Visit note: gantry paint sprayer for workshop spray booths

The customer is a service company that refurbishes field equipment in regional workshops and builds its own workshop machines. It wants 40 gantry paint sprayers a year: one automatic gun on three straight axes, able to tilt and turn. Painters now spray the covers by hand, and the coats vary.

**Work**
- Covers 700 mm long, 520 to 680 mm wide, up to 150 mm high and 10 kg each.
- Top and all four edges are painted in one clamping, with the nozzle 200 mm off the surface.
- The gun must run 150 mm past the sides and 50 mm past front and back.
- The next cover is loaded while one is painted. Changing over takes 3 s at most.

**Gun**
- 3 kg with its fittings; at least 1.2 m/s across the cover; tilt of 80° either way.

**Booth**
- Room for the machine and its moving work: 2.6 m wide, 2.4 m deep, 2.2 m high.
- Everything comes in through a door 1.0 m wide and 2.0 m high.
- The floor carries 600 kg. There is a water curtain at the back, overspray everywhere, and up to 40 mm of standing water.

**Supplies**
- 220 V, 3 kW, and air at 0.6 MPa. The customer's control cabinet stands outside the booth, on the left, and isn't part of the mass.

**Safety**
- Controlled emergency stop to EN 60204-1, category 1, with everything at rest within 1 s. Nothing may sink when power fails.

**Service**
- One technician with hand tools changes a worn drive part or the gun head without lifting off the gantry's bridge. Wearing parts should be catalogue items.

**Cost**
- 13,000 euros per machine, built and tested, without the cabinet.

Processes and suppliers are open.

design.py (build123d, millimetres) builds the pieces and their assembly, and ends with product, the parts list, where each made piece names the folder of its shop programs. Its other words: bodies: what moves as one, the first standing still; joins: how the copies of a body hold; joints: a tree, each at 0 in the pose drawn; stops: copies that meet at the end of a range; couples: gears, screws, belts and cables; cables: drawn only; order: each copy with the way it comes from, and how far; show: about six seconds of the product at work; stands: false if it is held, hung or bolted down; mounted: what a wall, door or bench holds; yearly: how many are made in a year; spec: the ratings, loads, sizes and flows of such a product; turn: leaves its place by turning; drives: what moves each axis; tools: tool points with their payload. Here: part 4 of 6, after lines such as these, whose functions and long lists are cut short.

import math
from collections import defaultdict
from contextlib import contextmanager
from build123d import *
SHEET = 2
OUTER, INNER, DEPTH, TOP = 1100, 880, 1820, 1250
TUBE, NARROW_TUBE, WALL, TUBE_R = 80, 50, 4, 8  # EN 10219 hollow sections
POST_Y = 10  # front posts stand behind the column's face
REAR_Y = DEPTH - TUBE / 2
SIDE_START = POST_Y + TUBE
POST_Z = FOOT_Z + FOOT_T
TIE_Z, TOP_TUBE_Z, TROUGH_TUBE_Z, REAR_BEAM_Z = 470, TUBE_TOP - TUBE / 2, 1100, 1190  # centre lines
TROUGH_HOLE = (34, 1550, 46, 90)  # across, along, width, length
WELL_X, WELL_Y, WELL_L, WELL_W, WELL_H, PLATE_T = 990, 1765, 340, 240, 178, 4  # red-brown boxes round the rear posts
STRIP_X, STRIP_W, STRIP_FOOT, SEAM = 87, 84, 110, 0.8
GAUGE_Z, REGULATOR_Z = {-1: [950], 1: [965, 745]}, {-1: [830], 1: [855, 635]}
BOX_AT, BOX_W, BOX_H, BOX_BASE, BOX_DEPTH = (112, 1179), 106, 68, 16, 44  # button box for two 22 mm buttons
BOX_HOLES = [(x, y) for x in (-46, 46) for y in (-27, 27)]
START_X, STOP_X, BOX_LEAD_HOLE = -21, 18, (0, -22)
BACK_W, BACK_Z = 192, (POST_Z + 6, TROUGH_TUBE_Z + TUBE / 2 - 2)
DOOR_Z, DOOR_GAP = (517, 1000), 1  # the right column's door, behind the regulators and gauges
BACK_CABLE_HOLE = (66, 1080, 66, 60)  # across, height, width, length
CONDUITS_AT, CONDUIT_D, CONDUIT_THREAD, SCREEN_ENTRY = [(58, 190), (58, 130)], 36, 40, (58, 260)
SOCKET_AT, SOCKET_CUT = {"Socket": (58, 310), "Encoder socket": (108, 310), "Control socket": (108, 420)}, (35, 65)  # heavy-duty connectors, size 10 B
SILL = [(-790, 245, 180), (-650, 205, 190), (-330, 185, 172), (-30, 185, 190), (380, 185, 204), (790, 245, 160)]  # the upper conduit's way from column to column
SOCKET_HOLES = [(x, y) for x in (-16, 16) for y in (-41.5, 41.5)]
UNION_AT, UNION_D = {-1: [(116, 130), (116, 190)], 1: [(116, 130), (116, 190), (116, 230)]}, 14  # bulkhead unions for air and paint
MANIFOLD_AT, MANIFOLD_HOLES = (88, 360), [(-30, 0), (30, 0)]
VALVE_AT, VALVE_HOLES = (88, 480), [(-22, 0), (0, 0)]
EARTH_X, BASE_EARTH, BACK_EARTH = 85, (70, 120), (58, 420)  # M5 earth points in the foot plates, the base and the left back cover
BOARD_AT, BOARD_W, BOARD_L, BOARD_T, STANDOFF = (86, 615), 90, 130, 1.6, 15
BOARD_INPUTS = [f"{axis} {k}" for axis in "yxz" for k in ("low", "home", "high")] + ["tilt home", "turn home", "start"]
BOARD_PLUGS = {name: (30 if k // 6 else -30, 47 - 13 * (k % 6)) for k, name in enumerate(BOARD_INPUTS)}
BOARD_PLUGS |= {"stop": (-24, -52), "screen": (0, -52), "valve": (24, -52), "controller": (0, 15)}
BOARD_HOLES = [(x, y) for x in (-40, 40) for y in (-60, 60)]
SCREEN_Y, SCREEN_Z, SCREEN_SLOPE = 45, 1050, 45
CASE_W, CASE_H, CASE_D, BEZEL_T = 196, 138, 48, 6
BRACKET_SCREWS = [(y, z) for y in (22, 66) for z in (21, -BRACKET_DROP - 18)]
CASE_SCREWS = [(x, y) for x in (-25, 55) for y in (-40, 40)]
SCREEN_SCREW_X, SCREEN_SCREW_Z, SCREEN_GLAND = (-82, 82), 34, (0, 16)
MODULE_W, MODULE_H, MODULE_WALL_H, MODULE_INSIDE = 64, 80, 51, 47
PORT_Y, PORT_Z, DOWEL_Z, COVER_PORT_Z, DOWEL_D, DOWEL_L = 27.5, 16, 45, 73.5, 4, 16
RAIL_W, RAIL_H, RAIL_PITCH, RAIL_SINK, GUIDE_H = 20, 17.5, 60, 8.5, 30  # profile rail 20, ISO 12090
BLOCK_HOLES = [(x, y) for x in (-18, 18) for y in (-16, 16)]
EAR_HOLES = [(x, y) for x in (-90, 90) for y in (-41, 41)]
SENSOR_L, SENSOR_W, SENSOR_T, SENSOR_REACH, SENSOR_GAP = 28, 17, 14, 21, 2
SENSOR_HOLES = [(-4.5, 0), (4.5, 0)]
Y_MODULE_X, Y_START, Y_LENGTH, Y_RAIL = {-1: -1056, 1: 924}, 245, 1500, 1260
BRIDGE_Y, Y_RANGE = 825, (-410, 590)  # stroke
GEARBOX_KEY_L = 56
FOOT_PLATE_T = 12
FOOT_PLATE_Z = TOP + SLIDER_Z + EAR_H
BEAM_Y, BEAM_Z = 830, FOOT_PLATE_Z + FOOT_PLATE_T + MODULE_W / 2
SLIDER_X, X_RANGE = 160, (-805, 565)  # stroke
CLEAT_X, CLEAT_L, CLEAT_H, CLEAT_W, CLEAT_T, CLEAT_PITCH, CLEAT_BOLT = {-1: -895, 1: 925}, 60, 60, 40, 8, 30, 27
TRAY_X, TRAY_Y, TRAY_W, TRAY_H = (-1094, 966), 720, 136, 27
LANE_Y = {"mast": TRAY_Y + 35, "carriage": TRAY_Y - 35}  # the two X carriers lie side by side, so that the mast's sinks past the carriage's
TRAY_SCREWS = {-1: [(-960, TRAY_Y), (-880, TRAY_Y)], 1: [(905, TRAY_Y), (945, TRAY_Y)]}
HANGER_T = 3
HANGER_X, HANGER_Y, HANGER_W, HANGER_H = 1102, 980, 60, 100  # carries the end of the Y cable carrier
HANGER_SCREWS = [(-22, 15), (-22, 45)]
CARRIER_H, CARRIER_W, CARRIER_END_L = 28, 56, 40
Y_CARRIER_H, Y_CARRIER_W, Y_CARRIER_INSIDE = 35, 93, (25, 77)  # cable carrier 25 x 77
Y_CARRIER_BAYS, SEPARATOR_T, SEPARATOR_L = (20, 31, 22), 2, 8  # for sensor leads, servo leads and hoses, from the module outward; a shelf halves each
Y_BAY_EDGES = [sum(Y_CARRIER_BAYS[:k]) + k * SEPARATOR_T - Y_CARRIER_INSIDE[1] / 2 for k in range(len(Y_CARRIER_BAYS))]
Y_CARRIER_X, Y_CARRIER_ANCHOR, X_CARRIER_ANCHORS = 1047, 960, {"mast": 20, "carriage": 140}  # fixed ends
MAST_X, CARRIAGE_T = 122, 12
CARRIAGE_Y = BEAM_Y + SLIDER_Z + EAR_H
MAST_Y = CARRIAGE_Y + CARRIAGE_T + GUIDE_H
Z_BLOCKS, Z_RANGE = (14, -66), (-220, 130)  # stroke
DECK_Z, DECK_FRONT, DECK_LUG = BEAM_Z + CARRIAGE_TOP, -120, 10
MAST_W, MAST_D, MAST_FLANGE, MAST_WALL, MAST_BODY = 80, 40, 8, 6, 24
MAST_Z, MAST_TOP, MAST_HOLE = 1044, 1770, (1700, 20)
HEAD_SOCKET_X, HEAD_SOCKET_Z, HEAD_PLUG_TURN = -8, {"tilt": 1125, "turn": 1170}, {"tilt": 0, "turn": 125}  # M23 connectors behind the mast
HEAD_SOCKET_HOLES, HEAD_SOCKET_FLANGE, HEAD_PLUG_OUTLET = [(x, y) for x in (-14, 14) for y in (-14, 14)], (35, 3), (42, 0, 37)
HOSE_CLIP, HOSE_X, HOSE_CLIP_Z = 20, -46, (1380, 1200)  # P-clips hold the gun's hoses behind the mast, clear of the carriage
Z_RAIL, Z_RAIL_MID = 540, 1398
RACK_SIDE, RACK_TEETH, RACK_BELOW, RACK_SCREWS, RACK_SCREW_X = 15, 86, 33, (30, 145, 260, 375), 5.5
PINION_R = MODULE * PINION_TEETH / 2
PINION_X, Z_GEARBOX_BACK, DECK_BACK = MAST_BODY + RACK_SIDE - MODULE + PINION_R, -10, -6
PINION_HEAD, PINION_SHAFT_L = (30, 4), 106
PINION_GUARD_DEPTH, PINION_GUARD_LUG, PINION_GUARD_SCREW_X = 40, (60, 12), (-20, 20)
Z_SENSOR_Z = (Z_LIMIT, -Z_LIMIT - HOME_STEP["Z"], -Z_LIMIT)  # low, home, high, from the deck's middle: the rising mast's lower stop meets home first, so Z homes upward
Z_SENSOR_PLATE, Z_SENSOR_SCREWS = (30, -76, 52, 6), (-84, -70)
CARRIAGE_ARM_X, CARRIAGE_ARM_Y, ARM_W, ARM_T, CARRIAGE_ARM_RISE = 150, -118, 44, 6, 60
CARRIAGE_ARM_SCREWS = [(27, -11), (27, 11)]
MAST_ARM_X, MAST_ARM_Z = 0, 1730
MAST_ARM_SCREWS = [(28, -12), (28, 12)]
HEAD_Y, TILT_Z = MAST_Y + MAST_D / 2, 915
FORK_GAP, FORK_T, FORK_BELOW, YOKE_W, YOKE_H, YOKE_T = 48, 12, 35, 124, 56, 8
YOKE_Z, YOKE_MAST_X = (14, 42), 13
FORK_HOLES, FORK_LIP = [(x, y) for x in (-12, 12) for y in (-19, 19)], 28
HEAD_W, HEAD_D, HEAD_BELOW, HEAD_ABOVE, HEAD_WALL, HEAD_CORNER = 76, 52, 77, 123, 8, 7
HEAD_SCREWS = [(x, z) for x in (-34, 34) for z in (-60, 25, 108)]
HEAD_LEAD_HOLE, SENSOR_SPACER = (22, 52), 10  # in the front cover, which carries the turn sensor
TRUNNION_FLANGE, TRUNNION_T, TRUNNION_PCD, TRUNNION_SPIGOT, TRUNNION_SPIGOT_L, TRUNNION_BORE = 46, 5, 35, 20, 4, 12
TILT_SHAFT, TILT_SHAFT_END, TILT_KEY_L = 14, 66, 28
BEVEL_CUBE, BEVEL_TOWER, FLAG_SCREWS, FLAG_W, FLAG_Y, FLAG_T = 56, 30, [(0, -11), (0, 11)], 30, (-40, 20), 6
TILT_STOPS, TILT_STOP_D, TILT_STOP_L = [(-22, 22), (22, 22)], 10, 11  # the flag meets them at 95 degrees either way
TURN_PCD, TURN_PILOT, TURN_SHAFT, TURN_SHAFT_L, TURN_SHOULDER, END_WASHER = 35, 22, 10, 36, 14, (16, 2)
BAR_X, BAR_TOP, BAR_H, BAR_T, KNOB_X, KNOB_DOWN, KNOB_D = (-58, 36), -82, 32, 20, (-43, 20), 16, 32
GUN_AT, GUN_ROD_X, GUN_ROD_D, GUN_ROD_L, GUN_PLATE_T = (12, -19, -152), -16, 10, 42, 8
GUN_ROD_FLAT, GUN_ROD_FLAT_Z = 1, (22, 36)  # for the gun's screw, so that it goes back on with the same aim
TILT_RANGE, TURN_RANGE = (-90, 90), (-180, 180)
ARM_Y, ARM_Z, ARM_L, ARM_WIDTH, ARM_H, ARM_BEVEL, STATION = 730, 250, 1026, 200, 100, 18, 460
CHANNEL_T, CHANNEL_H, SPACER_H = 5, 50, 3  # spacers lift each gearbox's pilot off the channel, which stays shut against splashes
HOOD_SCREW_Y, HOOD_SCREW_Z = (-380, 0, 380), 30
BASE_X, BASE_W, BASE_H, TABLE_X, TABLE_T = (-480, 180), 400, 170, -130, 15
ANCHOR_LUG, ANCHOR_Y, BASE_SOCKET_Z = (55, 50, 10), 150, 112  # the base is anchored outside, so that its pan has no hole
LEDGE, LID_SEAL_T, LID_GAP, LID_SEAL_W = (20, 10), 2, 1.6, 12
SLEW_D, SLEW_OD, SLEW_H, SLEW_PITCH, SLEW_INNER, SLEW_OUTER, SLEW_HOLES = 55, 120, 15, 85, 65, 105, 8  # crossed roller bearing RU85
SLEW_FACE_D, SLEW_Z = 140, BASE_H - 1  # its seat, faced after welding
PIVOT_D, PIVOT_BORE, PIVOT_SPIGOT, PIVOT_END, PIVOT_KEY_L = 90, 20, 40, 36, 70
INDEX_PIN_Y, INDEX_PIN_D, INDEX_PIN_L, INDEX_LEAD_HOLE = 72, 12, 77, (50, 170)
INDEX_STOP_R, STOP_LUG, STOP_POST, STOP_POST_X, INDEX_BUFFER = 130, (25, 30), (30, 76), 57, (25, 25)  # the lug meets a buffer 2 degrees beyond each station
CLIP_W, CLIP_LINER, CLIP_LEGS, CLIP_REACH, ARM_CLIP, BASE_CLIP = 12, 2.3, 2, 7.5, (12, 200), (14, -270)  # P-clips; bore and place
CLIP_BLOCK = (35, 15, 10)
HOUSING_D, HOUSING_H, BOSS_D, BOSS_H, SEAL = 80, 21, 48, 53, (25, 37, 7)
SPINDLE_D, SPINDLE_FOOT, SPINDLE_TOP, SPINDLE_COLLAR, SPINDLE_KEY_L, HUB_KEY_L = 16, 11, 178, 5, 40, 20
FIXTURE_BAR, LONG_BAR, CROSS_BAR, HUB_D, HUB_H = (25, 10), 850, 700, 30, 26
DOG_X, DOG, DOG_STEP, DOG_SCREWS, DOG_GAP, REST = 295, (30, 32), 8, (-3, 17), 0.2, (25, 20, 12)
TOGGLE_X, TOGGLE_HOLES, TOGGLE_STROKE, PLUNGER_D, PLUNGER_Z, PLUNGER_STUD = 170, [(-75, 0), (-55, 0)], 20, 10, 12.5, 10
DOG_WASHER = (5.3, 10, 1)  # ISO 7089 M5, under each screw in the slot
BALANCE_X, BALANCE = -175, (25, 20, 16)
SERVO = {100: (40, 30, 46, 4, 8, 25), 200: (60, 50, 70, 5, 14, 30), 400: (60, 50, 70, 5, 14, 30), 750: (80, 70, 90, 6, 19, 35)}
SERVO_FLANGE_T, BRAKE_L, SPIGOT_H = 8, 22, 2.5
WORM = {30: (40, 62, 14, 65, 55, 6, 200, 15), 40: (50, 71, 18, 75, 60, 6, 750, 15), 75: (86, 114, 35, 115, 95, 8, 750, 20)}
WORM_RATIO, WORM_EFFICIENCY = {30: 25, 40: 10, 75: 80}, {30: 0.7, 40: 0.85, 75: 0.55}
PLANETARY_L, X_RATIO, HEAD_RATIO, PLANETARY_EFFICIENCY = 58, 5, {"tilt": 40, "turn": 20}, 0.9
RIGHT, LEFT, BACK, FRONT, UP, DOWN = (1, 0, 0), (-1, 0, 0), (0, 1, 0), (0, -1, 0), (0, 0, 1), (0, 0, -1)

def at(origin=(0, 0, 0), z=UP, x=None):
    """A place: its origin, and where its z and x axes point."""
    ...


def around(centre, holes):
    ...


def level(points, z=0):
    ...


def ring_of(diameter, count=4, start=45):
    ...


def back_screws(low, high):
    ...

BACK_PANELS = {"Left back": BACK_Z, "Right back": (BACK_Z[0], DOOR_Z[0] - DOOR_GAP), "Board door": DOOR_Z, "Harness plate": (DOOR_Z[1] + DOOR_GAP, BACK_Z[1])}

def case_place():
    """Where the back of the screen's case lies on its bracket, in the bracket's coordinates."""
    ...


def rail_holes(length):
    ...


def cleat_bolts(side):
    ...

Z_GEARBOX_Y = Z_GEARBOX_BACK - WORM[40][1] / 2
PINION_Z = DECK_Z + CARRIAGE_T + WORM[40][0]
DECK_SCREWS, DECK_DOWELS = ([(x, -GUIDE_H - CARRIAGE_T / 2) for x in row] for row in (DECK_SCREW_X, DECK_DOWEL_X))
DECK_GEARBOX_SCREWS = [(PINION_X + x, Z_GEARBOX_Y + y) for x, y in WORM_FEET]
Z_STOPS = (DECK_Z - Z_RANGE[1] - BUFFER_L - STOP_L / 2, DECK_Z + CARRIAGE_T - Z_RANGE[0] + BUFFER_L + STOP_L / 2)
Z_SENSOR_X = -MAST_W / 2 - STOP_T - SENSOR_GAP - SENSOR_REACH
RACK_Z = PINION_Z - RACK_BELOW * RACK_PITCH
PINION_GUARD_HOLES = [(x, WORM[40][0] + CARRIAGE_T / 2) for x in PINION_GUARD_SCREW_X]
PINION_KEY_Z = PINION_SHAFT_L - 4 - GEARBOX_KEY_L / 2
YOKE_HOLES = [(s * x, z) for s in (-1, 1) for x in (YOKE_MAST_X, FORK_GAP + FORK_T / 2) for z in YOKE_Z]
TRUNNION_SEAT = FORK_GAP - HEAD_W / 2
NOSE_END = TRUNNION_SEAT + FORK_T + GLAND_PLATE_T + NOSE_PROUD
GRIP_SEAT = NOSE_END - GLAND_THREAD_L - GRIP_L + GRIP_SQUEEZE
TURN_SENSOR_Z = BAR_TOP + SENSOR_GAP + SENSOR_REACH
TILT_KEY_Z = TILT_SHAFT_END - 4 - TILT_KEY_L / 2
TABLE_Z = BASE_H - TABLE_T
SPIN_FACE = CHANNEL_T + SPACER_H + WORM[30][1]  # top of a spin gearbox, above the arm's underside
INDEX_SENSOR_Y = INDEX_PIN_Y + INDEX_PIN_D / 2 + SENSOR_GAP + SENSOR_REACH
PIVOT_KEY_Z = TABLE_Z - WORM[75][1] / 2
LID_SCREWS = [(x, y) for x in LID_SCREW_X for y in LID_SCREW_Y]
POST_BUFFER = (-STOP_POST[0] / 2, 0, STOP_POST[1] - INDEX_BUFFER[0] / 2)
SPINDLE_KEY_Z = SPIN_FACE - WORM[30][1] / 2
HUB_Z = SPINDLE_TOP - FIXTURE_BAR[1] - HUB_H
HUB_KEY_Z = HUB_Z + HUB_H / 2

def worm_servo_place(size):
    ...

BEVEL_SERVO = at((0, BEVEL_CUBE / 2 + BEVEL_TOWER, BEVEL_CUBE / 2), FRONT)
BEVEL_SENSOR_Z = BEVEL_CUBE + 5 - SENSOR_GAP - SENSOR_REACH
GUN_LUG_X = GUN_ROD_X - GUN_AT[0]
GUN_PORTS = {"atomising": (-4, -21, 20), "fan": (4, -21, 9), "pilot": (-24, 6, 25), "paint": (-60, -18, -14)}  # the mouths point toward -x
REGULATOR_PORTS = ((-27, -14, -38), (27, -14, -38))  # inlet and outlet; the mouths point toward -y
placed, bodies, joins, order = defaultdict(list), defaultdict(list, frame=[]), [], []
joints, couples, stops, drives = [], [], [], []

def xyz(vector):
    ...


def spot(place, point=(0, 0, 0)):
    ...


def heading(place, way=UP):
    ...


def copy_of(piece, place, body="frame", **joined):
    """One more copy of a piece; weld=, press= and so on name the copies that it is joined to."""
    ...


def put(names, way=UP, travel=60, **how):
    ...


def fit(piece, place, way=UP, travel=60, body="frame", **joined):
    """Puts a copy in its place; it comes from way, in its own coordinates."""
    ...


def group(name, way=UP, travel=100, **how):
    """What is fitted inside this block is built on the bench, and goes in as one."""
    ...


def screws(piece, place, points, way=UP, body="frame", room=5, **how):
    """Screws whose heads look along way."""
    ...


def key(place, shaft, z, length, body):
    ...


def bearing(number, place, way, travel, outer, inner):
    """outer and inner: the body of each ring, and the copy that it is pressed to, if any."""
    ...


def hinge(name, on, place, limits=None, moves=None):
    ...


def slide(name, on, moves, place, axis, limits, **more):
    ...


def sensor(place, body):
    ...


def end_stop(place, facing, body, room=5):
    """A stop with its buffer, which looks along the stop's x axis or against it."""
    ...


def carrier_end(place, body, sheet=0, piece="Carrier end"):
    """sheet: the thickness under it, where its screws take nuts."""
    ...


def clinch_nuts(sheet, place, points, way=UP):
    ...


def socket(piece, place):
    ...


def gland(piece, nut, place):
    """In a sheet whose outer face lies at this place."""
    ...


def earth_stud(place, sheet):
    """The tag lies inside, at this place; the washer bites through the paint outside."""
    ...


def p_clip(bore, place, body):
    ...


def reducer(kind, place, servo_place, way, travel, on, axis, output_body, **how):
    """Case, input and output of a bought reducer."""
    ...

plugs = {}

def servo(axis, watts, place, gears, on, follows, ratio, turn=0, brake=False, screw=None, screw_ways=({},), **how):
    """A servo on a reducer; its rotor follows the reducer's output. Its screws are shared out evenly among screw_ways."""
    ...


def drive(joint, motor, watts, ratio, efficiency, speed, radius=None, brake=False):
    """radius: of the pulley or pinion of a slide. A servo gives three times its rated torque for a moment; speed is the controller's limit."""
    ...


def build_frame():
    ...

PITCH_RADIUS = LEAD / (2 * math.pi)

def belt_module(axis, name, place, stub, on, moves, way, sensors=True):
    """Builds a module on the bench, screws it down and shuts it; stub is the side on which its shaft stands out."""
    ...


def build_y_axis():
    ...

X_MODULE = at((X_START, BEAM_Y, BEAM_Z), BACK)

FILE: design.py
BRIDGE_FLOOR = FOOT_PLATE_Z + FOOT_PLATE_T


def build_bridge():
    on = "bridge"
    for s, name in ((-1, "Left"), (1, "Right")):
        foot = Pos(Y_MODULE_X[s], BRIDGE_Y, FOOT_PLATE_Z)
        fit(name + " bridge foot", foot, body=on)
        screws("Sunk screw M6x25", foot, [(y, x, FOOT_PLATE_T) for x, y in EAR_HOLES], UP, on)
        fit("Cleat", at((CLEAT_X[s], BEAM_Y, BRIDGE_FLOOR), UP, LEFT), UP, 80, on)
        screws("Screw M6x20", Pos(), level(cleat_bolts(s), BRIDGE_FLOOR + CLEAT_T), UP, on)
    shaft_at, slider_at = belt_module("X", "x", X_MODULE, -1, on, "carriage", BACK)
    face = shaft_at * at((0, 0, MODULE_W / 2), DOWN)
    gears = reducer("X reducer", face, face * Pos(0, 0, -PLANETARY_L), DOWN, 50, on, "x", "x shaft")
    motor = servo("x", 400, face * Pos(0, 0, -PLANETARY_L), gears, on, "x shaft", X_RATIO, -90, screw="Screw M5x80")
    slide("x", on, "carriage", slider_at, RIGHT, X_RANGE)
    hinge("x shaft", on, face)
    drive("x", motor, 400, X_RATIO, PLANETARY_EFFICIENCY, 1500, PITCH_RADIUS)
    fit("Tray", at((0, TRAY_Y, BRIDGE_FLOOR), RIGHT), BACK, 100, on)
    screws("Button screw M5x12", Pos(), level(TRAY_SCREWS[-1] + TRAY_SCREWS[1], BRIDGE_FLOOR + SHEET), UP, on)
    for lane, x in X_CARRIER_ANCHORS.items():
        carrier_end(Pos(x, LANE_Y[lane], BRIDGE_FLOOR + SHEET), on, SHEET)
    hanger = at((HANGER_X, HANGER_Y, BRIDGE_FLOOR), FRONT)
    fit("Hanger", hanger, BACK, 120, on)
    screws("Screw M5x12", hanger, [(x, HANGER_T, z) for x, z in HANGER_SCREWS], BACK, on)
    carrier_end(at((Y_CARRIER_X, HANGER_Y - CARRIER_END_L / 2, BRIDGE_FLOOR + HANGER_H), UP, FRONT), on, HANGER_T, "Y carrier end")


DECK = Pos(MAST_X, MAST_Y, DECK_Z)
MAST = Pos(MAST_X, MAST_Y, 0)
Z_SENSORS = [MAST * at((Z_SENSOR_X, DECK_LUG + Z_SENSOR_PLATE[3], DECK_Z + CARRIAGE_T / 2 + z), BACK, UP) for z in Z_SENSOR_Z]
HEAD_SOCKETS = {axis: MAST * at((HEAD_SOCKET_X, MAST_D, z), BACK) for axis, z in HEAD_SOCKET_Z.items()}
HEAD_PLUGS = {axis: place * Rot(0, 0, HEAD_PLUG_TURN[axis]) for axis, place in HEAD_SOCKETS.items()}


def build_z_axis():
    on, plate = "carriage", at((MAST_X, CARRIAGE_Y + CARRIAGE_T, BEAM_Z), FRONT)
    with group("carriage plate", BACK):
        back = fit("Carriage plate", plate, body=on)
        put([copy_of("Dowel", DECK * Pos(x, y, -DOWEL_L / 2), on, press=[back]) for x, y in DECK_DOWELS], UP, 20)
        for z in Z_BLOCKS:
            fit("Z block", MAST * at((0, 0, BEAM_Z + z), FRONT, UP), DOWN, 40, on)
            screws("Screw M5x12", plate, [(y, z + x, CARRIAGE_T - 5) for x, y in BLOCK_HOLES], UP, on)
    screws("Screw M6x25", plate, level(around((SLIDER_X - MAST_X, 0), EAR_HOLES)), DOWN, on)
    gearbox = MAST * at((PINION_X, Z_GEARBOX_Y, PINION_Z), FRONT)
    with group("deck", UP, 60):
        deck = fit("Deck", DECK, body=on)
        gears = reducer("Worm gearbox 040", gearbox, gearbox * worm_servo_place(40), BACK, 30, on, "z", "z pinion")
        screws("Sunk screw M6x25", DECK, level(DECK_GEARBOX_SCREWS), DOWN, on)
    screws("Screw M6x25", DECK, level(DECK_SCREWS, CARRIAGE_T), UP, on)
    arm = DECK * at((CARRIAGE_ARM_X, CARRIAGE_ARM_Y, CARRIAGE_T), RIGHT)
    fit("Carriage arm", arm, LEFT, 60, on)
    screws("Screw M5x16", arm, [(x, ARM_T, z) for x, z in CARRIAGE_ARM_SCREWS], BACK, on)
    carrier_end(Pos(MAST_X + CARRIAGE_ARM_X, LANE_Y[on], DECK_Z + CARRIAGE_T + CARRIAGE_ARM_RISE + ARM_T), on, ARM_T)
    motor = servo("z", 750, gearbox * worm_servo_place(40), gears, on, "z pinion", WORM_RATIO[40], brake=True)
    with group("mast", UP, 600):
        fit("Mast", MAST, body="mast")
        fit("Upper mast grommet", MAST * at((0, 0, MAST_HOLE[0]), FRONT), UP, 20, "mast")
        for place in HEAD_SOCKETS.values():
            fit("Head socket", place, UP, 20, "mast")
            screws("Button screw M3x8", place, level(HEAD_SOCKET_HOLES, HEAD_SOCKET_FLANGE[1]), UP, "mast")
        rail = MAST * at((0, 0, Z_RAIL_MID), FRONT, UP)
        fit("Z rail", rail, body="mast")
        screws("Screw M5x16", rail, [(x, 0, RAIL_H - RAIL_SINK) for x in rail_holes(Z_RAIL)], UP, "mast")
        rack_at = MAST * at((MAST_BODY, MAST_FLANGE, RACK_Z), BACK, UP)
        rack = fit("Rack", rack_at, body="mast")
        screws("Screw M4x22", rack_at, [(x, RACK_SCREW_X, RACK_SIDE) for x in RACK_SCREWS], UP, "mast")
    shaft_at = gearbox * at((0, 0, WORM[40][1] / 2 + SPIGOT_H), DOWN)
    with group("pinion shaft", FRONT, 150):
        fit("Pinion shaft", shaft_at, body="z pinion")
        key(shaft_at, WORM[40][2], PINION_KEY_Z, GEARBOX_KEY_L, "z pinion")
    pinion = fit("Pinion", shaft_at * at((0, 0, PINION_SHAFT_L), DOWN), DOWN, 60, "z pinion")
    fit("Pinion washer", shaft_at * Pos(0, 0, PINION_SHAFT_L), UP, 30, "z pinion")
    screws("Screw M6x16", shaft_at, [(0, 0, PINION_SHAFT_L + 3)], UP, "z pinion")
    guard = MAST * at((PINION_X, DECK_BACK, PINION_Z), BACK)
    fit("Pinion guard", guard, UP, 60, on)
    screws("Screw M4x22", guard, level(PINION_GUARD_HOLES, PINION_GUARD_LUG[1]), UP, on)
    for z, facing, end in zip(Z_STOPS, (-1, 1), Z_RANGE[::-1]):
        stops.append({"joint": "z", "at": end, "between": [deck, end_stop(MAST * at((-MAST_W / 2, MAST_D / 2, z), LEFT, DOWN), facing, "mast", 150)]})
    holder = DECK * at((0, DECK_LUG + Z_SENSOR_PLATE[3], CARRIAGE_T / 2), FRONT)
    fit("Sensor plate", holder, DOWN, 60, on)
    screws("Screw M4x16", holder, [(x, 0, 0) for x in Z_SENSOR_SCREWS], DOWN, on)
    for place in Z_SENSORS:
        sensor(place, on)
    for z in HOSE_CLIP_Z:
        p_clip(HOSE_CLIP, MAST * at((HOSE_X, MAST_D, z), BACK), "mast")
    arm = MAST * at((MAST_ARM_X, 0, MAST_ARM_Z), RIGHT)
    fit("Mast arm", arm, LEFT, 30, "mast")
    screws("Screw M5x16", arm, [(-ARM_T, y, z) for y, z in MAST_ARM_SCREWS], LEFT, "mast")
    carrier_end(Pos(MAST_X + MAST_ARM_X, LANE_Y["mast"], MAST_ARM_Z + ARM_T), "mast", ARM_T)
    slide("z", on, "mast", MAST * Pos(0, 0, BEAM_Z), UP, Z_RANGE)
    hinge("z pinion", on, shaft_at)
    couples.append({"follows": "z pinion", "drive": "z", "ratio": math.degrees(1 / PINION_R), "between": [pinion, rack]})
    drive("z", motor, 750, WORM_RATIO[40], WORM_EFFICIENCY[40], 500, PINION_R, True)


HEAD = Pos(MAST_X, HEAD_Y, TILT_Z)
GUN = HEAD * Pos(GUN_AT)
TILT_REDUCER = HEAD * at((FORK_GAP + FORK_T, 0, 0), RIGHT)
FRONT_COVER = HEAD * at((0, -HEAD_D / 2, 0), FRONT)

def build_head():
    case_at, turn_at = HEAD * at(z=FRONT), HEAD * at((0, 0, HEAD_WALL - HEAD_BELOW), DOWN)
    with group("head", DOWN, 100):
        fit("Head case", case_at, body="head")
        gears = reducer("Turn reducer", turn_at, turn_at * Pos(0, 0, -PLANETARY_L), UP, 0, "head", "turn", "gun", path=[[0, 0, TURN_SHAFT_L + 1], [0, -80, 0]])
        screws("Sunk screw M4x16", turn_at, level(ring_of(TURN_PCD), HEAD_WALL), UP, "head")
        by_front_and_back = [{"path": [[0, 0, 21], [0, out, 0]]} for out in (-80, 80)]  # two screws through each open side of the case
        turn_motor = servo("turn", 100, turn_at * Pos(0, 0, -PLANETARY_L), gears, "head", "turn", HEAD_RATIO["turn"], 180, brake=True, screw_ways=by_front_and_back, path=[[0, 0, SERVO[100][5] + 1], [0, -80, 0]])
        with group("sensor cover", FRONT, 30):
            fit("Sensor cover", FRONT_COVER, body="head")
            fit("Head grommet", FRONT_COVER * Pos(*HEAD_LEAD_HOLE, SHEET), UP, 20, "head")
            seat_at = FRONT_COVER * at((0, TURN_SENSOR_Z, SHEET), UP, LEFT)
            put([copy_of("Sensor spacer", seat_at * Pos(p), "head") for p in SENSOR_HOLES], FRONT, 20)
            fit("Sensor", seat_at * Pos(0, 0, SENSOR_SPACER), UP, 30, "head")
            screws("Screw M3x30", seat_at, level(SENSOR_HOLES, SENSOR_SPACER + SENSOR_T), UP, "head")
            put([copy_of("Nut M3", seat_at * at(p, DOWN), "head") for p in level(SENSOR_HOLES, -SHEET)], BACK, 15)
        rear_cover = case_at * at((0, 0, -HEAD_D / 2), DOWN, LEFT)
        fit("Head cover", rear_cover, UP, 30, "head")
        for cover in (FRONT_COVER, rear_cover):
            screws("Button screw M3x8", cover, level(HEAD_SCREWS, SHEET), UP, "head")
        for s, piece in ((-1, "Hollow trunnion"), (1, "Driven trunnion")):
            pivot_at, cheek_at = HEAD * at((s * HEAD_W / 2, 0, 0), (s, 0, 0)), HEAD * at((s * (FORK_GAP + FORK_T), 0, 0), (-s, 0, 0), (0, -s, 0))
            pivot = fit(piece, pivot_at, UP, 20, "head")
            screws("Sunk screw M4x12", pivot_at, level(ring_of(TRUNNION_PCD), TRUNNION_T), UP, "head")
            bearing(6804, pivot_at * Pos(0, 0, TRUNNION_SEAT), UP, 70, ("mast",), ("head", pivot))
            if s > 0:
                key(pivot_at, TILT_SHAFT, TILT_KEY_Z, TILT_KEY_L, "head")
            with group(f"fork cheek {s}", (s, 0, 0), 80):
                fit("Fork cheek", cheek_at, body="mast")
                if s > 0:
                    gears = reducer("Tilt reducer", TILT_REDUCER, TILT_REDUCER * BEVEL_SERVO, UP, 30, "mast", "tilt", "head")
                else:
                    fit("Gland plate", cheek_at * at(z=DOWN), UP, 30, "mast")
                screws("Sunk screw M4x20", cheek_at, level(FORK_HOLES, FORK_T), UP, "mast")
            if s < 0:
                fit("Trunnion grommet", pivot_at * Pos(0, 0, GRIP_SEAT), UP, 40, "head")
                fit("Conduit gland", pivot_at * Pos(0, 0, NOSE_END), UP, 30, "head")  # tightened on the nose to 5 N m, with medium threadlocker
        tilt_motor = servo("tilt", 100, TILT_REDUCER * BEVEL_SERVO, gears, "mast", "tilt", HEAD_RATIO["tilt"], 90, brake=True)
        put([copy_of("Tilt stop", TILT_REDUCER * Pos(p), "mast") for p in level(TILT_STOPS, BEVEL_CUBE)], RIGHT, 20)
        screws("Screw M5x20", TILT_REDUCER, level(TILT_STOPS, BEVEL_CUBE + TILT_STOP_L), UP, "mast")
        flag = TILT_REDUCER * Pos(0, 0, BEVEL_CUBE + 5)
        fit("Tilt flag", flag, UP, 20, "head")
        screws("Screw M4x10", flag, level(FLAG_SCREWS, FLAG_T), UP, "head")
        sensor(TILT_REDUCER * at((0, -BEVEL_CUBE / 2, BEVEL_SENSOR_Z), FRONT), "mast")
        yokes = (MAST * at((0, 0, MAST_Z), FRONT), MAST * at((0, MAST_D, MAST_Z), BACK, LEFT))
        for yoke in yokes:
            fit("Yoke plate", yoke, UP, 30, "mast")
            screws("Screw M5x16", yoke, [(x, z, YOKE_T) for x, z in YOKE_HOLES if abs(x) > YOKE_MAST_X], UP, "mast")
    for yoke in yokes:
        screws("Screw M5x16", yoke, [(x, z, YOKE_T) for x, z in YOKE_HOLES if abs(x) == YOKE_MAST_X], UP, "mast")
    for place in HEAD_PLUGS.values():
        fit("Head plug", place, UP, 20, "mast")
    bar = HEAD * Pos(0, 0, BAR_TOP)
    fit("Gun bar", bar, DOWN, 40, "gun")
    fit("End washer", bar * at((0, 0, -BAR_H), DOWN), UP, 20, "gun")
    screws("Screw M4x22", bar, [(0, 0, -BAR_H - END_WASHER[1])], DOWN, "gun")
    hanging = bar * at((0, BAR_T / 2 + GUN_PLATE_T, -KNOB_DOWN), FRONT)
    fit("Gun plate", hanging, DOWN, 40, "gun")
    put([copy_of("Knob", bar * at((x, -BAR_T / 2, -KNOB_DOWN), FRONT), "gun") for x in KNOB_X], FRONT, 50)
    pin = HEAD * at((GUN_ROD_X, BAR_T / 2, GUN_AT[2]), FRONT, DOWN)
    fit("Gun rod", pin, UP, 50, "gun")
    screws("Screw M6x20", pin, [(0, 0, -GUN_PLATE_T)], DOWN, "gun")
    fit("Spray gun", GUN, FRONT, 60, "gun")
    screws("Screw M5x12", GUN, [(GUN_LUG_X, 0, GUN_ROD_FLAT - GUN_ROD_D / 2 - 12)], DOWN, "gun")
    hinge("tilt", "mast", HEAD * at(z=RIGHT), TILT_RANGE, "head")
    hinge("turn", "head", turn_at, TURN_RANGE, "gun")
    for joint, motor in (("tilt", tilt_motor), ("turn", turn_motor)):
        drive(joint, motor, 100, HEAD_RATIO[joint], PLANETARY_EFFICIENCY, 180, brake=True)


BASE = Pos(0, ARM_Y, 0)
ARM = Pos(0, ARM_Y, ARM_Z)
BASE_SOCKET = BASE * at((BASE_X[0], 0, BASE_SOCKET_Z), LEFT, FRONT)
BASE_EARTH_TAG = BASE * at((BASE_X[0] + PLATE_T, -BASE_EARTH[0], BASE_EARTH[1]), RIGHT, UP)
CLIP_SEAT = BASE * at((BASE_CLIP[1], 0, PLATE_T), UP, BACK)
STOP_POSTS = [BASE * Pos(STOP_POST_X, s * INDEX_STOP_R, BASE_H) for s in (-1, 1)]
INDEX_SENSOR = BASE * at((0, INDEX_SENSOR_Y, BASE_H), UP, LEFT)


def build_arm():
    with group("base", UP, 200):
        pan = fit("Base pan", BASE * at(z=RIGHT))
        ends = [fit("Socket end", BASE * at((BASE_X[0] + PLATE_T, 0, 0), LEFT, FRONT), weld=[pan]), fit("Base end", BASE * at((BASE_X[1] - PLATE_T, 0, 0), RIGHT), weld=[pan])]
        for end, x, way in zip(ends, BASE_X, (LEFT, RIGHT)):
            for y in (-ANCHOR_Y, ANCHOR_Y):
                fit("Anchor lug", BASE * at((x, y, 0), UP, way), RIGHT, weld=[end])
        fit("Clip block", CLIP_SEAT, UP, 200, weld=[pan])
        fit("Lid ledge", BASE * Pos(0, 0, BASE_H), weld=[pan, ends[0]])
        table = fit("Table", BASE * Pos(0, 0, TABLE_Z), weld=[pan, ends[1]])
        for post in STOP_POSTS:
            fit("Stop post", post, weld=[table])
    put([copy_of("Index buffer", post * at(POST_BUFFER, LEFT)) for post in STOP_POSTS], LEFT, 20)
    fit("Lead gland", BASE * Pos(*INDEX_LEAD_HOLE, BASE_H))
    gearbox = BASE * at((0, 0, PIVOT_KEY_Z), DOWN, FRONT)
    with group("index drive", path=[[0, 0, -4], [-230, 0, 0], [0, 0, 200]]):
        gears = reducer("Worm gearbox 075", gearbox, gearbox * worm_servo_place(75), UP, 0, "frame", "index", "arm")
        motor = servo("index", 750, gearbox * worm_servo_place(75), gears, "frame", "index", WORM_RATIO[75])
    screws("Sunk screw M8x25", BASE, level(ring_of(WORM[75][3]), SLEW_Z))
    race = BASE * Pos(0, 0, SLEW_Z)
    put([copy_of("Slewing bearing", race), copy_of("Slewing bearing inner", race, "arm")])
    screws("Screw M5x20", race, level(ring_of(SLEW_OUTER, SLEW_HOLES, 22.5), SLEW_H - 5.4))
    sensor(INDEX_SENSOR, "frame")
    socket("Arm socket", BASE_SOCKET)
    earth_stud(BASE_EARTH_TAG, PLATE_T)
    p_clip(BASE_CLIP[0], CLIP_SEAT * Pos(0, 0, CLIP_BLOCK[2]), "frame")
    fit("Lid seal", BASE * Pos(0, 0, BASE_H))
    fit("Base lid", BASE * Pos(0, 0, BASE_H + LID_GAP))
    screws("Button screw M5x12", BASE, level(LID_SCREWS, BASE_H + LID_GAP + PLATE_T))
    with group("pivot", UP, 200):
        fit("Pivot", BASE * Rot(0, 0, -90), body="arm")
        key(BASE * Rot(0, 0, -90), WORM[75][2], PIVOT_KEY_Z, PIVOT_KEY_L, "arm")
    hinge("index", "frame", ARM, (0, 180), "arm")
    drive("index", motor, 750, WORM_RATIO[75], WORM_EFFICIENCY[75], 90)
    along = ARM * at(z=FRONT)
    with group("arm", UP, 100):
        channel = fit("Arm channel", along, body="arm")
        fit("Stop lug", ARM * Pos(0, INDEX_STOP_R, 0), DOWN, 20, "arm", weld=[channel])
        fit("Index pin", ARM * Pos(0, INDEX_PIN_Y, 0), DOWN, 20, "arm")
        screws("Screw M6x16", ARM, [(0, INDEX_PIN_Y, CHANNEL_T)], UP, "arm")
        for s, name in ((-1, "front"), (1, "rear")):
            station, spin, body = ARM * at((0, s * STATION, 0), UP, (-s, 0, 0)), name + " spin", name + " spindle"
            gearbox = station * Pos(0, 0, SPINDLE_KEY_Z)
            put([copy_of("Spacer", station * Pos(p), "arm") for p in level(ring_of(WORM[30][3]), CHANNEL_T)], UP, 20)
            with group(name + " spin drive", UP, 100):
                gears = reducer("Worm gearbox 030", gearbox, gearbox * worm_servo_place(30), UP, 0, "arm", spin, body)
                motor = servo(spin, 200, gearbox * worm_servo_place(30), gears, "arm", spin, WORM_RATIO[30], 180)
            screws("Screw M6x16", station, level(ring_of(WORM[30][3])), DOWN, "arm")
            with group(name + " spindle", UP, 100):
                spindle = fit("Spindle", station, body=body)
                bearing(6205, station * Pos(0, 0, SPIN_FACE + SPIGOT_H), DOWN, 90, ("arm",), (body, spindle))
                key(station, WORM[30][2], SPINDLE_KEY_Z, SPINDLE_KEY_L, body)
            housing = fit("Spindle housing", station * Pos(0, 0, SPIN_FACE), UP, 130, "arm")
            screws("Button screw M6x30", station, level(ring_of(WORM[30][3]), SPIN_FACE + HOUSING_H), UP, "arm")
            fit("Lip seal", station * Pos(0, 0, SPIN_FACE + BOSS_H - SEAL[2]), UP, 80, "arm", press=[housing])
            p_clip(ARM_CLIP[0], ARM * Pos(0, s * ARM_CLIP[1], CHANNEL_T), "arm")
            hinge(spin, "arm", station, moves=body)
            drive(spin, motor, 200, WORM_RATIO[30], WORM_EFFICIENCY[30], 720)
    screws("Screw M5x80", ARM, level(ring_of(SLEW_INNER, SLEW_HOLES, 0), CHANNEL_T), UP, "arm")
    with group("hood", UP, 200):
        hood = fit("Arm hood", along, body="arm")
        for s in (-1, 1):
            fit("Hood end", along * at((0, 0, s * ARM_L / 2), (0, 0, s), (s, 0, 0)), body="arm", weld=[hood])
    for s in (-1, 1):
        fit("Hood seal", ARM * Pos(0, s * STATION, ARM_H), UP, 100, "arm")
        screws("Button screw M4x8", along, [(s * ARM_WIDTH / 2, HOOD_SCREW_Z, z) for z in HOOD_SCREW_Y], (s, 0, 0), "arm")


def build_fixture(side, name):
    on, jaw, thickness, station = name + " spindle", name + " clamp", FIXTURE_BAR[1], ARM * at((0, side * STATION, 0), UP, (-side, 0, 0))
    top = station * Pos(0, 0, SPINDLE_TOP)
    dogs, toggle = [top * at((s * DOG_X, s * thickness / 2, 0), (0, -s, 0), (s, 0, 0)) for s in (-1, 1)], top * Pos(TOGGLE_X, 0, 0)
    key(station, SPINDLE_D, HUB_KEY_Z, HUB_KEY_L, on)
    with group(name + " fixture", UP, 60):
        bar = fit("Long bar", top * Pos(0, 0, -thickness), body=on)
        fit("Fixture hub", station * Pos(0, 0, HUB_Z), DOWN, body=on, weld=[bar])
        cross = fit("Cross bar", top * Rot(0, 0, 90), body=on, weld=[bar])
        for s in (-1, 1):
            fit("Rest", top * at((0, s * (CROSS_BAR - REST[1]) / 2, thickness), UP, BACK), body=on, weld=[cross])
        fit("Dog", dogs[0], BACK, body=on)
        put([copy_of("Washer M5", top * at((-DOG_X - x, 0, -thickness), DOWN), on) for x in DOG_SCREWS], DOWN, 15)
        screws("Screw M5x16", top, [(-DOG_X - x, 0, -thickness - DOG_WASHER[2]) for x in DOG_SCREWS], DOWN, on)
        fit("Balance block", top * Pos(BALANCE_X, 0, -thickness), DOWN, 30, on)
        screws("Screw M5x20", top, [(BALANCE_X, 0, 0)], UP, on)
        with group(jaw, UP, 40):
            clamp = [copy_of("Push clamp", toggle, on), copy_of("Push clamp plunger", toggle, jaw)]
            put(clamp)
            fit("Clamp dog", dogs[1], RIGHT, 30, jaw)
        screws("Screw M5x20", toggle, level(TOGGLE_HOLES, 4), UP, on)
        put([copy_of("Nut M5", toggle * at(p, DOWN), on) for p in level(TOGGLE_HOLES, -thickness)], DOWN, 15)
    screws("Sunk screw M6x25", top, [(0, 0, thickness)], UP, on)
    slide(jaw, on, jaw, toggle * Pos(0, 0, PLUNGER_Z), heading(top, RIGHT), (0, TOGGLE_STROKE), holds_by=clamp)
    stops.extend({"joint": jaw, "at": end, "between": clamp} for end in (0, TOGGLE_STROKE))


def build_fixtures():
    for side, name in ((-1, "front"), (1, "rear")):
        build_fixture(side, name)


BUTTON_BOX = at((INNER + BOX_AT[0], 0, BOX_AT[1]), FRONT)
FRAME_EARTH_TAG = at((TUBE / 2 - OUTER + EARTH_X, POST_Y + TUBE / 2, POST_Z))
BACK_EARTH_TAG = at((-INNER - BACK_EARTH[0], SIDE_START, BACK_EARTH[1]), FRONT, DOWN)
SCREEN_BRACKET = at((SHEET - INNER, 0, SCREEN_Z), FRONT)
SCREEN_BACK = SCREEN_BRACKET * case_place().location
SCREEN_CASE = SCREEN_BACK * at(z=LEFT, x=FRONT)
SCREEN_LEAD = SCREEN_CASE * at((CASE_H / 2, SCREEN_GLAND[1], SCREEN_GLAND[0]), RIGHT)


def on_back(s, point, way):
    """A place on a column's back cover: on its inside, looking to the FRONT, or on its outside, looking BACK."""
    return at((s * (INNER + point[0]), SIDE_START + SHEET * (way == BACK), point[1]), way)


def on_strip(s, z, y=0):
    return at((s * (INNER + STRIP_X), y, z), FRONT)


def build_controls():
    for piece, z in (("Earth tag", 0), ("Toothed washer", 0.8), ("Button screw M5x8", 1.4)):
        put([copy_of(piece, FRAME_EARTH_TAG * Pos(0, 0, z))], path=[[0, 0, 30], [0, 150, 0]])
    for s, name in ((-1, "Left"), (1, "Right")):
        for z in GAUGE_Z[s]:
            put([copy_of("Gauge", on_strip(s, z)), copy_of("Gauge dial", on_strip(s, z))], FRONT)
            fit("Panel nut", on_strip(s, z) * at((0, 0, -SHEET), DOWN), UP, 100)
        for z in REGULATOR_Z[s]:
            fit("Regulator", on_strip(s, z, SHEET), DOWN, 150)
            fit("Regulator nut", on_strip(s, z))
        cover = at((s * INNER, SIDE_START + SHEET, 0), FRONT)
        with group(name.lower() + " back", path=[[0, 80, 0], [-s * 300, 0, 0]]):
            sheet = fit(name + " back", cover)
            for point in UNION_AT[s]:
                gland("Bulkhead union", "Union nut", on_back(s, point, BACK))
            for point in CONDUITS_AT:
                gland("Conduit fitting", "Panel nut", on_back(s, point, BACK))
            if s < 0:
                for piece, point in SOCKET_AT.items():
                    clinch_nuts(sheet, on_back(s, point, FRONT), level(SOCKET_HOLES))
                    socket(piece, on_back(s, point, BACK))
                earth_stud(BACK_EARTH_TAG, SHEET)
            else:
                gland("Lead gland", "Gland nut", on_back(s, SCREEN_ENTRY, BACK))
                for piece, point, holes in (("Air manifold", MANIFOLD_AT, MANIFOLD_HOLES), ("Pilot valve", VALVE_AT, VALVE_HOLES)):
                    clinch_nuts(sheet, on_back(s, point, FRONT), level(holes, -SHEET), DOWN)
                    fit(piece, on_back(s, point, FRONT))
                    screws("Screw M4x25", on_back(s, point, FRONT), level(holes, 20))
        screws("Button screw M4x8", cover, [(s * x, z, 0) for x, z in back_screws(*BACK_PANELS[name + " back"])], DOWN, room=50)
    cover, board = at((INNER, SIDE_START + SHEET, 0), FRONT), on_back(1, BOARD_AT, FRONT)
    with group("harness plate", path=[[0, 80, 0], [-300, 0, 0]]):
        fit("Harness plate", cover)
        fit("Column edge guard", on_back(1, BACK_CABLE_HOLE, BACK))
    with group("board door", BACK, 80):
        fit("Board door", cover)
        put([copy_of("Standoff", board * Pos(p)) for p in BOARD_HOLES], FRONT, 20)
        screws("Button screw M3x8", board, level(BOARD_HOLES, -SHEET), DOWN)
        fit("Board", board * Pos(0, 0, STANDOFF))
        screws("Button screw M3x8", board, level(BOARD_HOLES, STANDOFF + BOARD_T))
    screws("Button screw M4x8", cover, level(back_screws(DOOR_Z[0], BACK_Z[1])), DOWN, room=50)
    buttons = [copy_of(piece, BUTTON_BOX * Pos(x, 0, BOX_DEPTH)) for piece, x in (("Start button", START_X), ("Stop button", STOP_X))]
    put([copy_of("Button box", BUTTON_BOX), copy_of("Button box cover", BUTTON_BOX), *buttons], FRONT)
    screws("Screw M4x45", BUTTON_BOX, level(BOX_HOLES, BOX_DEPTH - 7))
    with group("screen bracket", RIGHT):
        clinch_nuts(fit("Screen bracket", SCREEN_BRACKET), SCREEN_BACK, level(CASE_SCREWS, -SHEET), DOWN)
    screws("Button screw M4x8", SCREEN_BRACKET, [(SHEET, z, -y) for y, z in BRACKET_SCREWS], RIGHT)
    with group("screen case", heading(SCREEN_BACK)):
        case = fit("Screen case", SCREEN_CASE)
        for s in (-1, 1):
            fit("Screen case end", SCREEN_CASE * at((0, 0, s * (CASE_W / 2 - SHEET)), (0, 0, s), (s, 0, 0)), weld=[case])
        gland("Lead gland", "Gland nut", SCREEN_LEAD)
    screws("Button screw M4x8", SCREEN_BACK, level(CASE_SCREWS, SHEET))
    screen = copy_of("Touch screen", SCREEN_BACK * Pos(0, 0, CASE_D))
    put([screen, copy_of("Touch screen glass", SCREEN_BACK * Pos(0, 0, CASE_D), glue=[screen])], heading(SCREEN_BACK), 40)
    for s in (-1, 1):
        screws("Button screw M3x8", SCREEN_BACK, [(x, s * CASE_H / 2, SCREEN_SCREW_Z) for x in SCREEN_SCREW_X], (0, s, 0))


for build in (build_frame, build_arm, build_fixtures, build_y_axis, build_bridge, build_z_axis, build_head, build_controls):
    build()


# ---------------------------------------------------------------- cables and hoses


def via(body, point, way, across=RIGHT):
    """A point of a route; in a bundle the lanes lie along across, and square to it."""
    way = Vector(way).normalized()
    return body, Vector(point), way, (Vector(across) - way * way.dot(Vector(across))).normalized() if abs(way.dot(Vector(across))) < 0.99 else Vector(BACK)


def port(body, place, point, way):
    """The end of a route, in the coordinates of the copy that it is plugged into."""
    return via(body, spot(place, point), heading(place, way))


def laid(route, lanes, spread=1):
    """For each line, its own points along the route; its lane lies so far across."""
    return defaultdict(list, {name: [(body, p + (across * u + way.cross(across) * v) * spread, way, across) for body, p, way, across in route] for name, (u, v) in lanes.items()})


def bundle(route, names, columns, pitch):
    """Lines in rows and columns."""
    rows = math.ceil(len(names) / columns)
    return laid(route, {name: (pitch * (k % columns - (columns - 1) / 2), pitch * (k // columns - (rows - 1) / 2)) for k, name in enumerate(names)})


def line_d(name):
    axis, _, kind = name.partition(" ")
    return {"power": 5 if axis in HEAD_SOCKETS else 7, "encoder": 4.5 if axis in HEAD_SOCKETS else 6, "": 6 if name == "pilot" else 8}.get(kind, 3.5)


def cable(d, finish, *route):
    cables.append({"d": d, "finish": finish, "through": [[body, [round(v, 1) for v in point], xyz(way)] for body, point, way, _ in route]})


def leads(*axes):
    return [f"{axis} {kind}" for axis in axes for kind in ("power", "encoder")]


def on_board(name, way):
    return port("frame", on_back(1, BOARD_AT, FRONT), (*BOARD_PLUGS[name], STANDOFF + BOARD_T), way)


def inside_back(s, point, depth, way, across=RIGHT):
    return via("frame", spot(on_back(s, point, FRONT), (0, 0, depth)), way, across)


def outside_back(s, point, depth, way, across=RIGHT):
    return via("frame", spot(on_back(s, point, BACK), (0, 0, depth)), way, across)


def sill(point, dy, dz):
    """From the left column to the right one, as the conduits lie on the booth's sill."""
    humps = [via("frame", (x, y + dy, z + dz), RIGHT, FRONT) for x, y, z in SILL]
    return [outside_back(-1, point, 22, BACK), *humps, outside_back(1, point, 22, FRONT, LEFT)]


def carrier(route, width=CARRIER_W, height=CARRIER_H):
    """A chain of links whose bend rolls at half the speed of its moving end; drawn as round strands whose bend goes with that end"""
    count = math.ceil(width / height)
    for strand in bundle(route, range(count), count, (width - height) / (count - 1)).values():
        cable(height, "black plastic", *strand)


def y_carrier_lanes():
    """Each bay holds one row of lines on either side of the shelf, with even gaps."""
    lanes, off_middle = {}, (Y_CARRIER_INSIDE[0] + SEPARATOR_T) / 4
    for edge, width, rows in zip(Y_BAY_EDGES, Y_CARRIER_BAYS, Y_BAY_LINES):
        for side, row in zip((-1, 1), rows):
            sizes = [line_d(name) for name in row]
            gap = (width - sum(sizes)) / len(row)
            lanes |= {name: (edge + sum(sizes[:k]) + k * gap + (sizes[k] + gap) / 2, side * off_middle) for k, name in enumerate(row)}
    return lanes


LINK_Z, Y_LINK_Z = 21, Y_CARRIER_H / 2  # middle of a carrier, above its end link's foot
TRAY_LINE, HANGER_LINE = BRIDGE_FLOOR + SHEET + LINK_Z, BRIDGE_FLOOR + HANGER_H + Y_LINK_Z
TROUGH_LINE, TROUGH_X, RISER_X = TROUGH_TUBE_Z + TUBE / 2 + SHEET + Y_LINK_Z, INNER + TUBE + TROUGH_HOLE[0], INNER + 26
ARM_LINE, MAST_LINE = DECK_Z + CARRIAGE_T + CARRIAGE_ARM_RISE + ARM_T + LINK_Z, MAST_ARM_Z + ARM_T + LINK_Z
HOSES, HEAD_LINES = list(GUN_PORTS), leads("tilt", "turn") + ["tilt home", "turn home"]
Y_SENSORS, X_SENSORS, Z_SENSOR_LINES = BOARD_INPUTS[0:3], BOARD_INPUTS[3:6], BOARD_INPUTS[6:9]
MAST_LINES, CARRIAGE_LINES = HEAD_LINES[:3] + HOSES + HEAD_LINES[3:], leads("z") + Z_SENSOR_LINES
BRIDGE_LINES = CARRIAGE_LINES + MAST_LINES + leads("x") + X_SENSORS
MOTOR_LINES = leads("y", "x", "z", "tilt", "turn")
Y_BAY_LINES = [(X_SENSORS + ["turn home"], Z_SENSOR_LINES + ["tilt home"]), [[f"{axis} {kind}" for axis in ("tilt", "x", "turn", "z")] for kind in ("power", "encoder")], (HOSES[2:], HOSES[:2])]
TURN_LANES = {"turn power": (-1.1, 2), "turn encoder": (1.9, -1.7), "turn home": (-2.1, -2.2)}

COLUMN_ROUTE = [via("frame", (RISER_X, 36, 900), UP), via("frame", (RISER_X + 4, 36, 1010), UP), via("frame", (INNER + BACK_CABLE_HOLE[0], SIDE_START, BACK_CABLE_HOLE[1]), (1, 2, 0)),
                via("frame", (TROUGH_X, DEPTH - TUBE - TROUGH_HOLE[1], 1141), (0, 1, 3)), via("frame", (TROUGH_X, 270, 1195), BACK)]
Y_OVERRUN = 10  # the carrier is long enough for the bridge to squeeze its rear buffer so far
Y_BEND_AT, Y_BEND_R = HANGER_Y + (Y_RANGE[1] + Y_OVERRUN) / 2, (HANGER_LINE - TROUGH_LINE) / 2
Y_CARRIER = [via(body, (Y_CARRIER_X, y, z), way) for body, y, z, way in (
    ("frame", Y_CARRIER_ANCHOR + 20, TROUGH_LINE, BACK), ("frame", Y_BEND_AT, TROUGH_LINE, BACK), ("bridge", Y_BEND_AT + Y_BEND_R, TROUGH_LINE + Y_BEND_R, UP), ("bridge", Y_BEND_AT, HANGER_LINE, FRONT),
    ("bridge", HANGER_Y, HANGER_LINE, FRONT))]
OUTER_CARRIER = [via(body, (x, LANE_Y["mast"], z), way, FRONT) for body, x, z, way in (
    ("bridge", X_CARRIER_ANCHORS["mast"] - 20, TRAY_LINE, LEFT), ("carriage", -490, TRAY_LINE, LEFT), ("carriage", -600, 1480, UP), ("carriage", -440, 1630, (3, 0, 1)), ("mast", MAST_X + MAST_ARM_X - 20, MAST_LINE, RIGHT))]
INNER_CARRIER = [via(body, (x, LANE_Y["carriage"], z), way, FRONT) for body, x, z, way in (
    ("bridge", X_CARRIER_ANCHORS["carriage"] - 20, TRAY_LINE, LEFT), ("carriage", -410, TRAY_LINE, LEFT), ("carriage", -490, 1450, UP), ("carriage", -410, ARM_LINE, RIGHT),
    ("carriage", MAST_X + CARRIAGE_ARM_X - 20, ARM_LINE, RIGHT))]
LINKS = [via("frame", (Y_CARRIER_X, Y_CARRIER_ANCHOR - 30, TROUGH_LINE), BACK), via("bridge", (Y_CARRIER_X, HANGER_Y - CARRIER_END_L, HANGER_LINE), FRONT)]
PAST_X_DRIVE = [via("bridge", (1072, 883, HANGER_LINE - 2), (1, -8, -1))]
BRIDGE_TURN = [via("bridge", (1085, 825, 1425), (0, -2, -1)), via("bridge", (TRAY_X[1], TRAY_Y, TRAY_LINE), LEFT, FRONT)]
TRAY_RUN = {lane: [via("bridge", (x, LANE_Y[lane], TRAY_LINE - 10), LEFT, FRONT) for x in (800, 330)] for lane in LANE_Y}
HOSE_LINE = (MAST_X + HOSE_X, MAST_Y + MAST_D + CLIP_LINER + HOSE_CLIP / 2)

# Below the last clip the hoses hang free for 670 mm or more: the gun's farthest pose takes 470, and the half turn round it 110
MAST_HOSES = [via("mast", (185, 805, MAST_LINE), BACK, RIGHT), via("mast", (100, 880, MAST_LINE), (-2, 1, 0), BACK), via("mast", (34, 975, 1735), (-1, 2, -2), BACK), via("mast", (24, HOSE_LINE[1], 1630), DOWN, BACK),
              *(via("mast", (*HOSE_LINE, z), DOWN, BACK) for z in HOSE_CLIP_Z), via("mast", (45, 990, 1110), (-1, -1, -2), BACK), via("mast", (-20, 925, 990), (-1, -1, -2), BACK), via("head", (-92, 850, 840), DOWN, BACK)]
MAST_INSIDE = [via("mast", (168, 805, MAST_LINE - 32), (0, 3, -2)), via("mast", (MAST_X + 4, 868, MAST_HOLE[0] + 4), (-1, 4, 0)), via("mast", (MAST_X, MAST_Y + 4, MAST_HOLE[0]), BACK),
               via("mast", (MAST_X, MAST_Y + 22, MAST_HOLE[0] - 22), DOWN), via("mast", (MAST_X + HEAD_SOCKET_X, MAST_Y + 15, HEAD_SOCKET_Z["turn"] + 30), DOWN)]
# The conduit hangs free from the upper plug to the gland on the head, and this loop takes the tilt; the turn's leads lie loose in it, and are torsion-rated for 360 degrees a metre either way
HEAD_CONDUIT = [via("mast", spot(HEAD_PLUGS["turn"], HEAD_PLUG_OUTLET), heading(HEAD_PLUGS["turn"], RIGHT), BACK), via("mast", (-25, 997, 978), (0, -1, -3), BACK),
                via("head", spot(placed["Conduit gland"][0], (0, 0, 22)), RIGHT, BACK)]
IN_TRUNNION = [via("head", spot(placed["Hollow trunnion"][0]), RIGHT, BACK)]
PIVOT_ROUTE = [*(via("frame", (BASE_CLIP[1] + x, ARM_Y, PLATE_T + CLIP_BLOCK[2] + CLIP_LINER + BASE_CLIP[0] / 2), RIGHT, BACK) for x in (-30, 0)), via("frame", (-26, ARM_Y, 11), RIGHT, BACK),
               via("frame", (0, ARM_Y, PIVOT_END + 1), UP, BACK), via("arm", (0, ARM_Y, ARM_Z + CHANNEL_T), UP, BACK)]


def gantry_ends():
    """The last stretch of each line of the gantry, from where it leaves its bundle."""
    ends = {}
    for k, kind in enumerate(("power", "encoder")):
        y, x, z, tilt = (plugs[axis][k] for axis in ("y", "x", "z", "tilt"))
        ends["y " + kind] = [via("frame", (975 + 8 * k, 500, 1147), BACK), via("frame", (975 + 8 * k, 1600, 1147), BACK), via("frame", (975 + 8 * k, REAR_Y - 45, 1250), BACK), via("frame", (975 + 8 * k, DEPTH, 1250), BACK),
                             via("frame", (950, DEPTH + 30, 1236 - 4 * k), (-3, 0, -1)), via("frame", (860, DEPTH + 10, 1222 - 8 * k), LEFT), via("frame", (160, DEPTH + 10, 1222 - 8 * k), LEFT), via("frame", (40, y.position.Y, 1330), (-1, 0, 2)), via("frame", (-25, y.position.Y, 1405), LEFT), port("frame", y, (0, 0, 0), LEFT)]
        ends["x " + kind] = [via("bridge", (908 - 8 * k, 775, 1425), (0, 1, 2)), via("bridge", (925 - 14 * k, 842, 1490 + 28 * k), (1, 1, 1)), port("bridge", x, (0, 0, 0), LEFT)]
        ends["z " + kind] = [via("carriage", (345, 740, ARM_LINE), BACK), via("carriage", (335, 830, 1521), BACK), via("carriage", (305 + 8 * k, 901, 1561), UP),
                             port("carriage", z, (22 + 8 * k, 0, 24), DOWN), port("carriage", z, (0, 0, 0), LEFT)]
        ends["tilt " + kind] = [via("mast", (228, 1018 - 8 * k, 1105), (2, -1, -2)), port("mast", tilt, (22 - 7 * k, 0, -18), UP), port("mast", tilt, (0, 0, 0), LEFT)]
    ends["turn power"] = [port("head", plugs["turn"][0], (-5, 0, z), DOWN) for z in (16 + BRAKE_L, 8)]
    ends["turn encoder"] = [via("head", (99, HEAD_Y + 12, TILT_Z + 13), (0, 2, 3)), *(via("head", (98, HEAD_Y + 23, TILT_Z + 43 + rise), UP) for rise in (0, BRAKE_L)), port("head", plugs["turn"][1], (-4, 7, 0), FRONT)]
    sensors = dict(zip(["index home"] + Y_SENSORS + X_SENSORS + Z_SENSOR_LINES + ["turn home", "tilt home"], placed["Sensor"]))

    def into(name, body):
        return port(body, sensors[name], (0, SENSOR_REACH - SENSOR_L, SENSOR_T / 2), BACK)

    for k in range(3):
        y, x, z = (into(names[k], body) for names, body in ((Y_SENSORS, "frame"), (X_SENSORS, "bridge"), (Z_SENSOR_LINES, "carriage")))
        ends[Y_SENSORS[k]] = [via("frame", (970, 500, 1156), BACK), via("frame", (970, y[1].Y - 60, 1156), BACK)] * (k == 2) + [y]
        lane = (BEAM_Y - 25 + 5 * k, BEAM_Z + MODULE_W / 2 + 2)  # on top of the bridge beam
        ends[X_SENSORS[k]] = [via("bridge", (TRAY_X[1], *lane), LEFT), via("bridge", (x[1].X + 40, *lane), LEFT), x]
        ends[Z_SENSOR_LINES[k]] = [via("carriage", (335, 745, 1505 - 5 * k), (0, 2, -1)), via("carriage", (280, 822, 1458 - 5 * k), LEFT), via("carriage", (50, 822, 1458 - 5 * k), LEFT),
                                   via("carriage", (12 - 4 * k, 890, 1450), BACK), via("carriage", (6 - 4 * k, 955, z[1].Z), BACK), z]
    ends["tilt home"] = [via("mast", (190, 1025, 1080), (1, 0, -6)), via("mast", (192, 1012, 910), DOWN), via("mast", (194, 992, 880), FRONT), into("tilt home", "mast")]
    ends["turn home"] = [via("head", (97, HEAD_Y - 16, TILT_Z), FRONT), port("head", FRONT_COVER, (-8, 14, -3), RIGHT),
                         port("head", FRONT_COVER, (HEAD_LEAD_HOLE[0] + 2, 36, -6), BACK), port("head", FRONT_COVER, (*HEAD_LEAD_HOLE, 1), UP), port("head", FRONT_COVER, (HEAD_LEAD_HOLE[0] - 2, 32, 13), (-1, -6, 0)),
                         into("turn home", "head")]
    for name, point in GUN_PORTS.items():
        ends[name] = [via("gun", Vector(spot(GUN, point)) - Vector(60, 0, 0), RIGHT), port("gun", GUN, point, RIGHT)]
    return ends, into("index home", "frame")


def regulator_port(s, k, port_index, way):
    return port("frame", on_strip(s, REGULATOR_Z[s][k], SHEET), REGULATOR_PORTS[port_index], way)
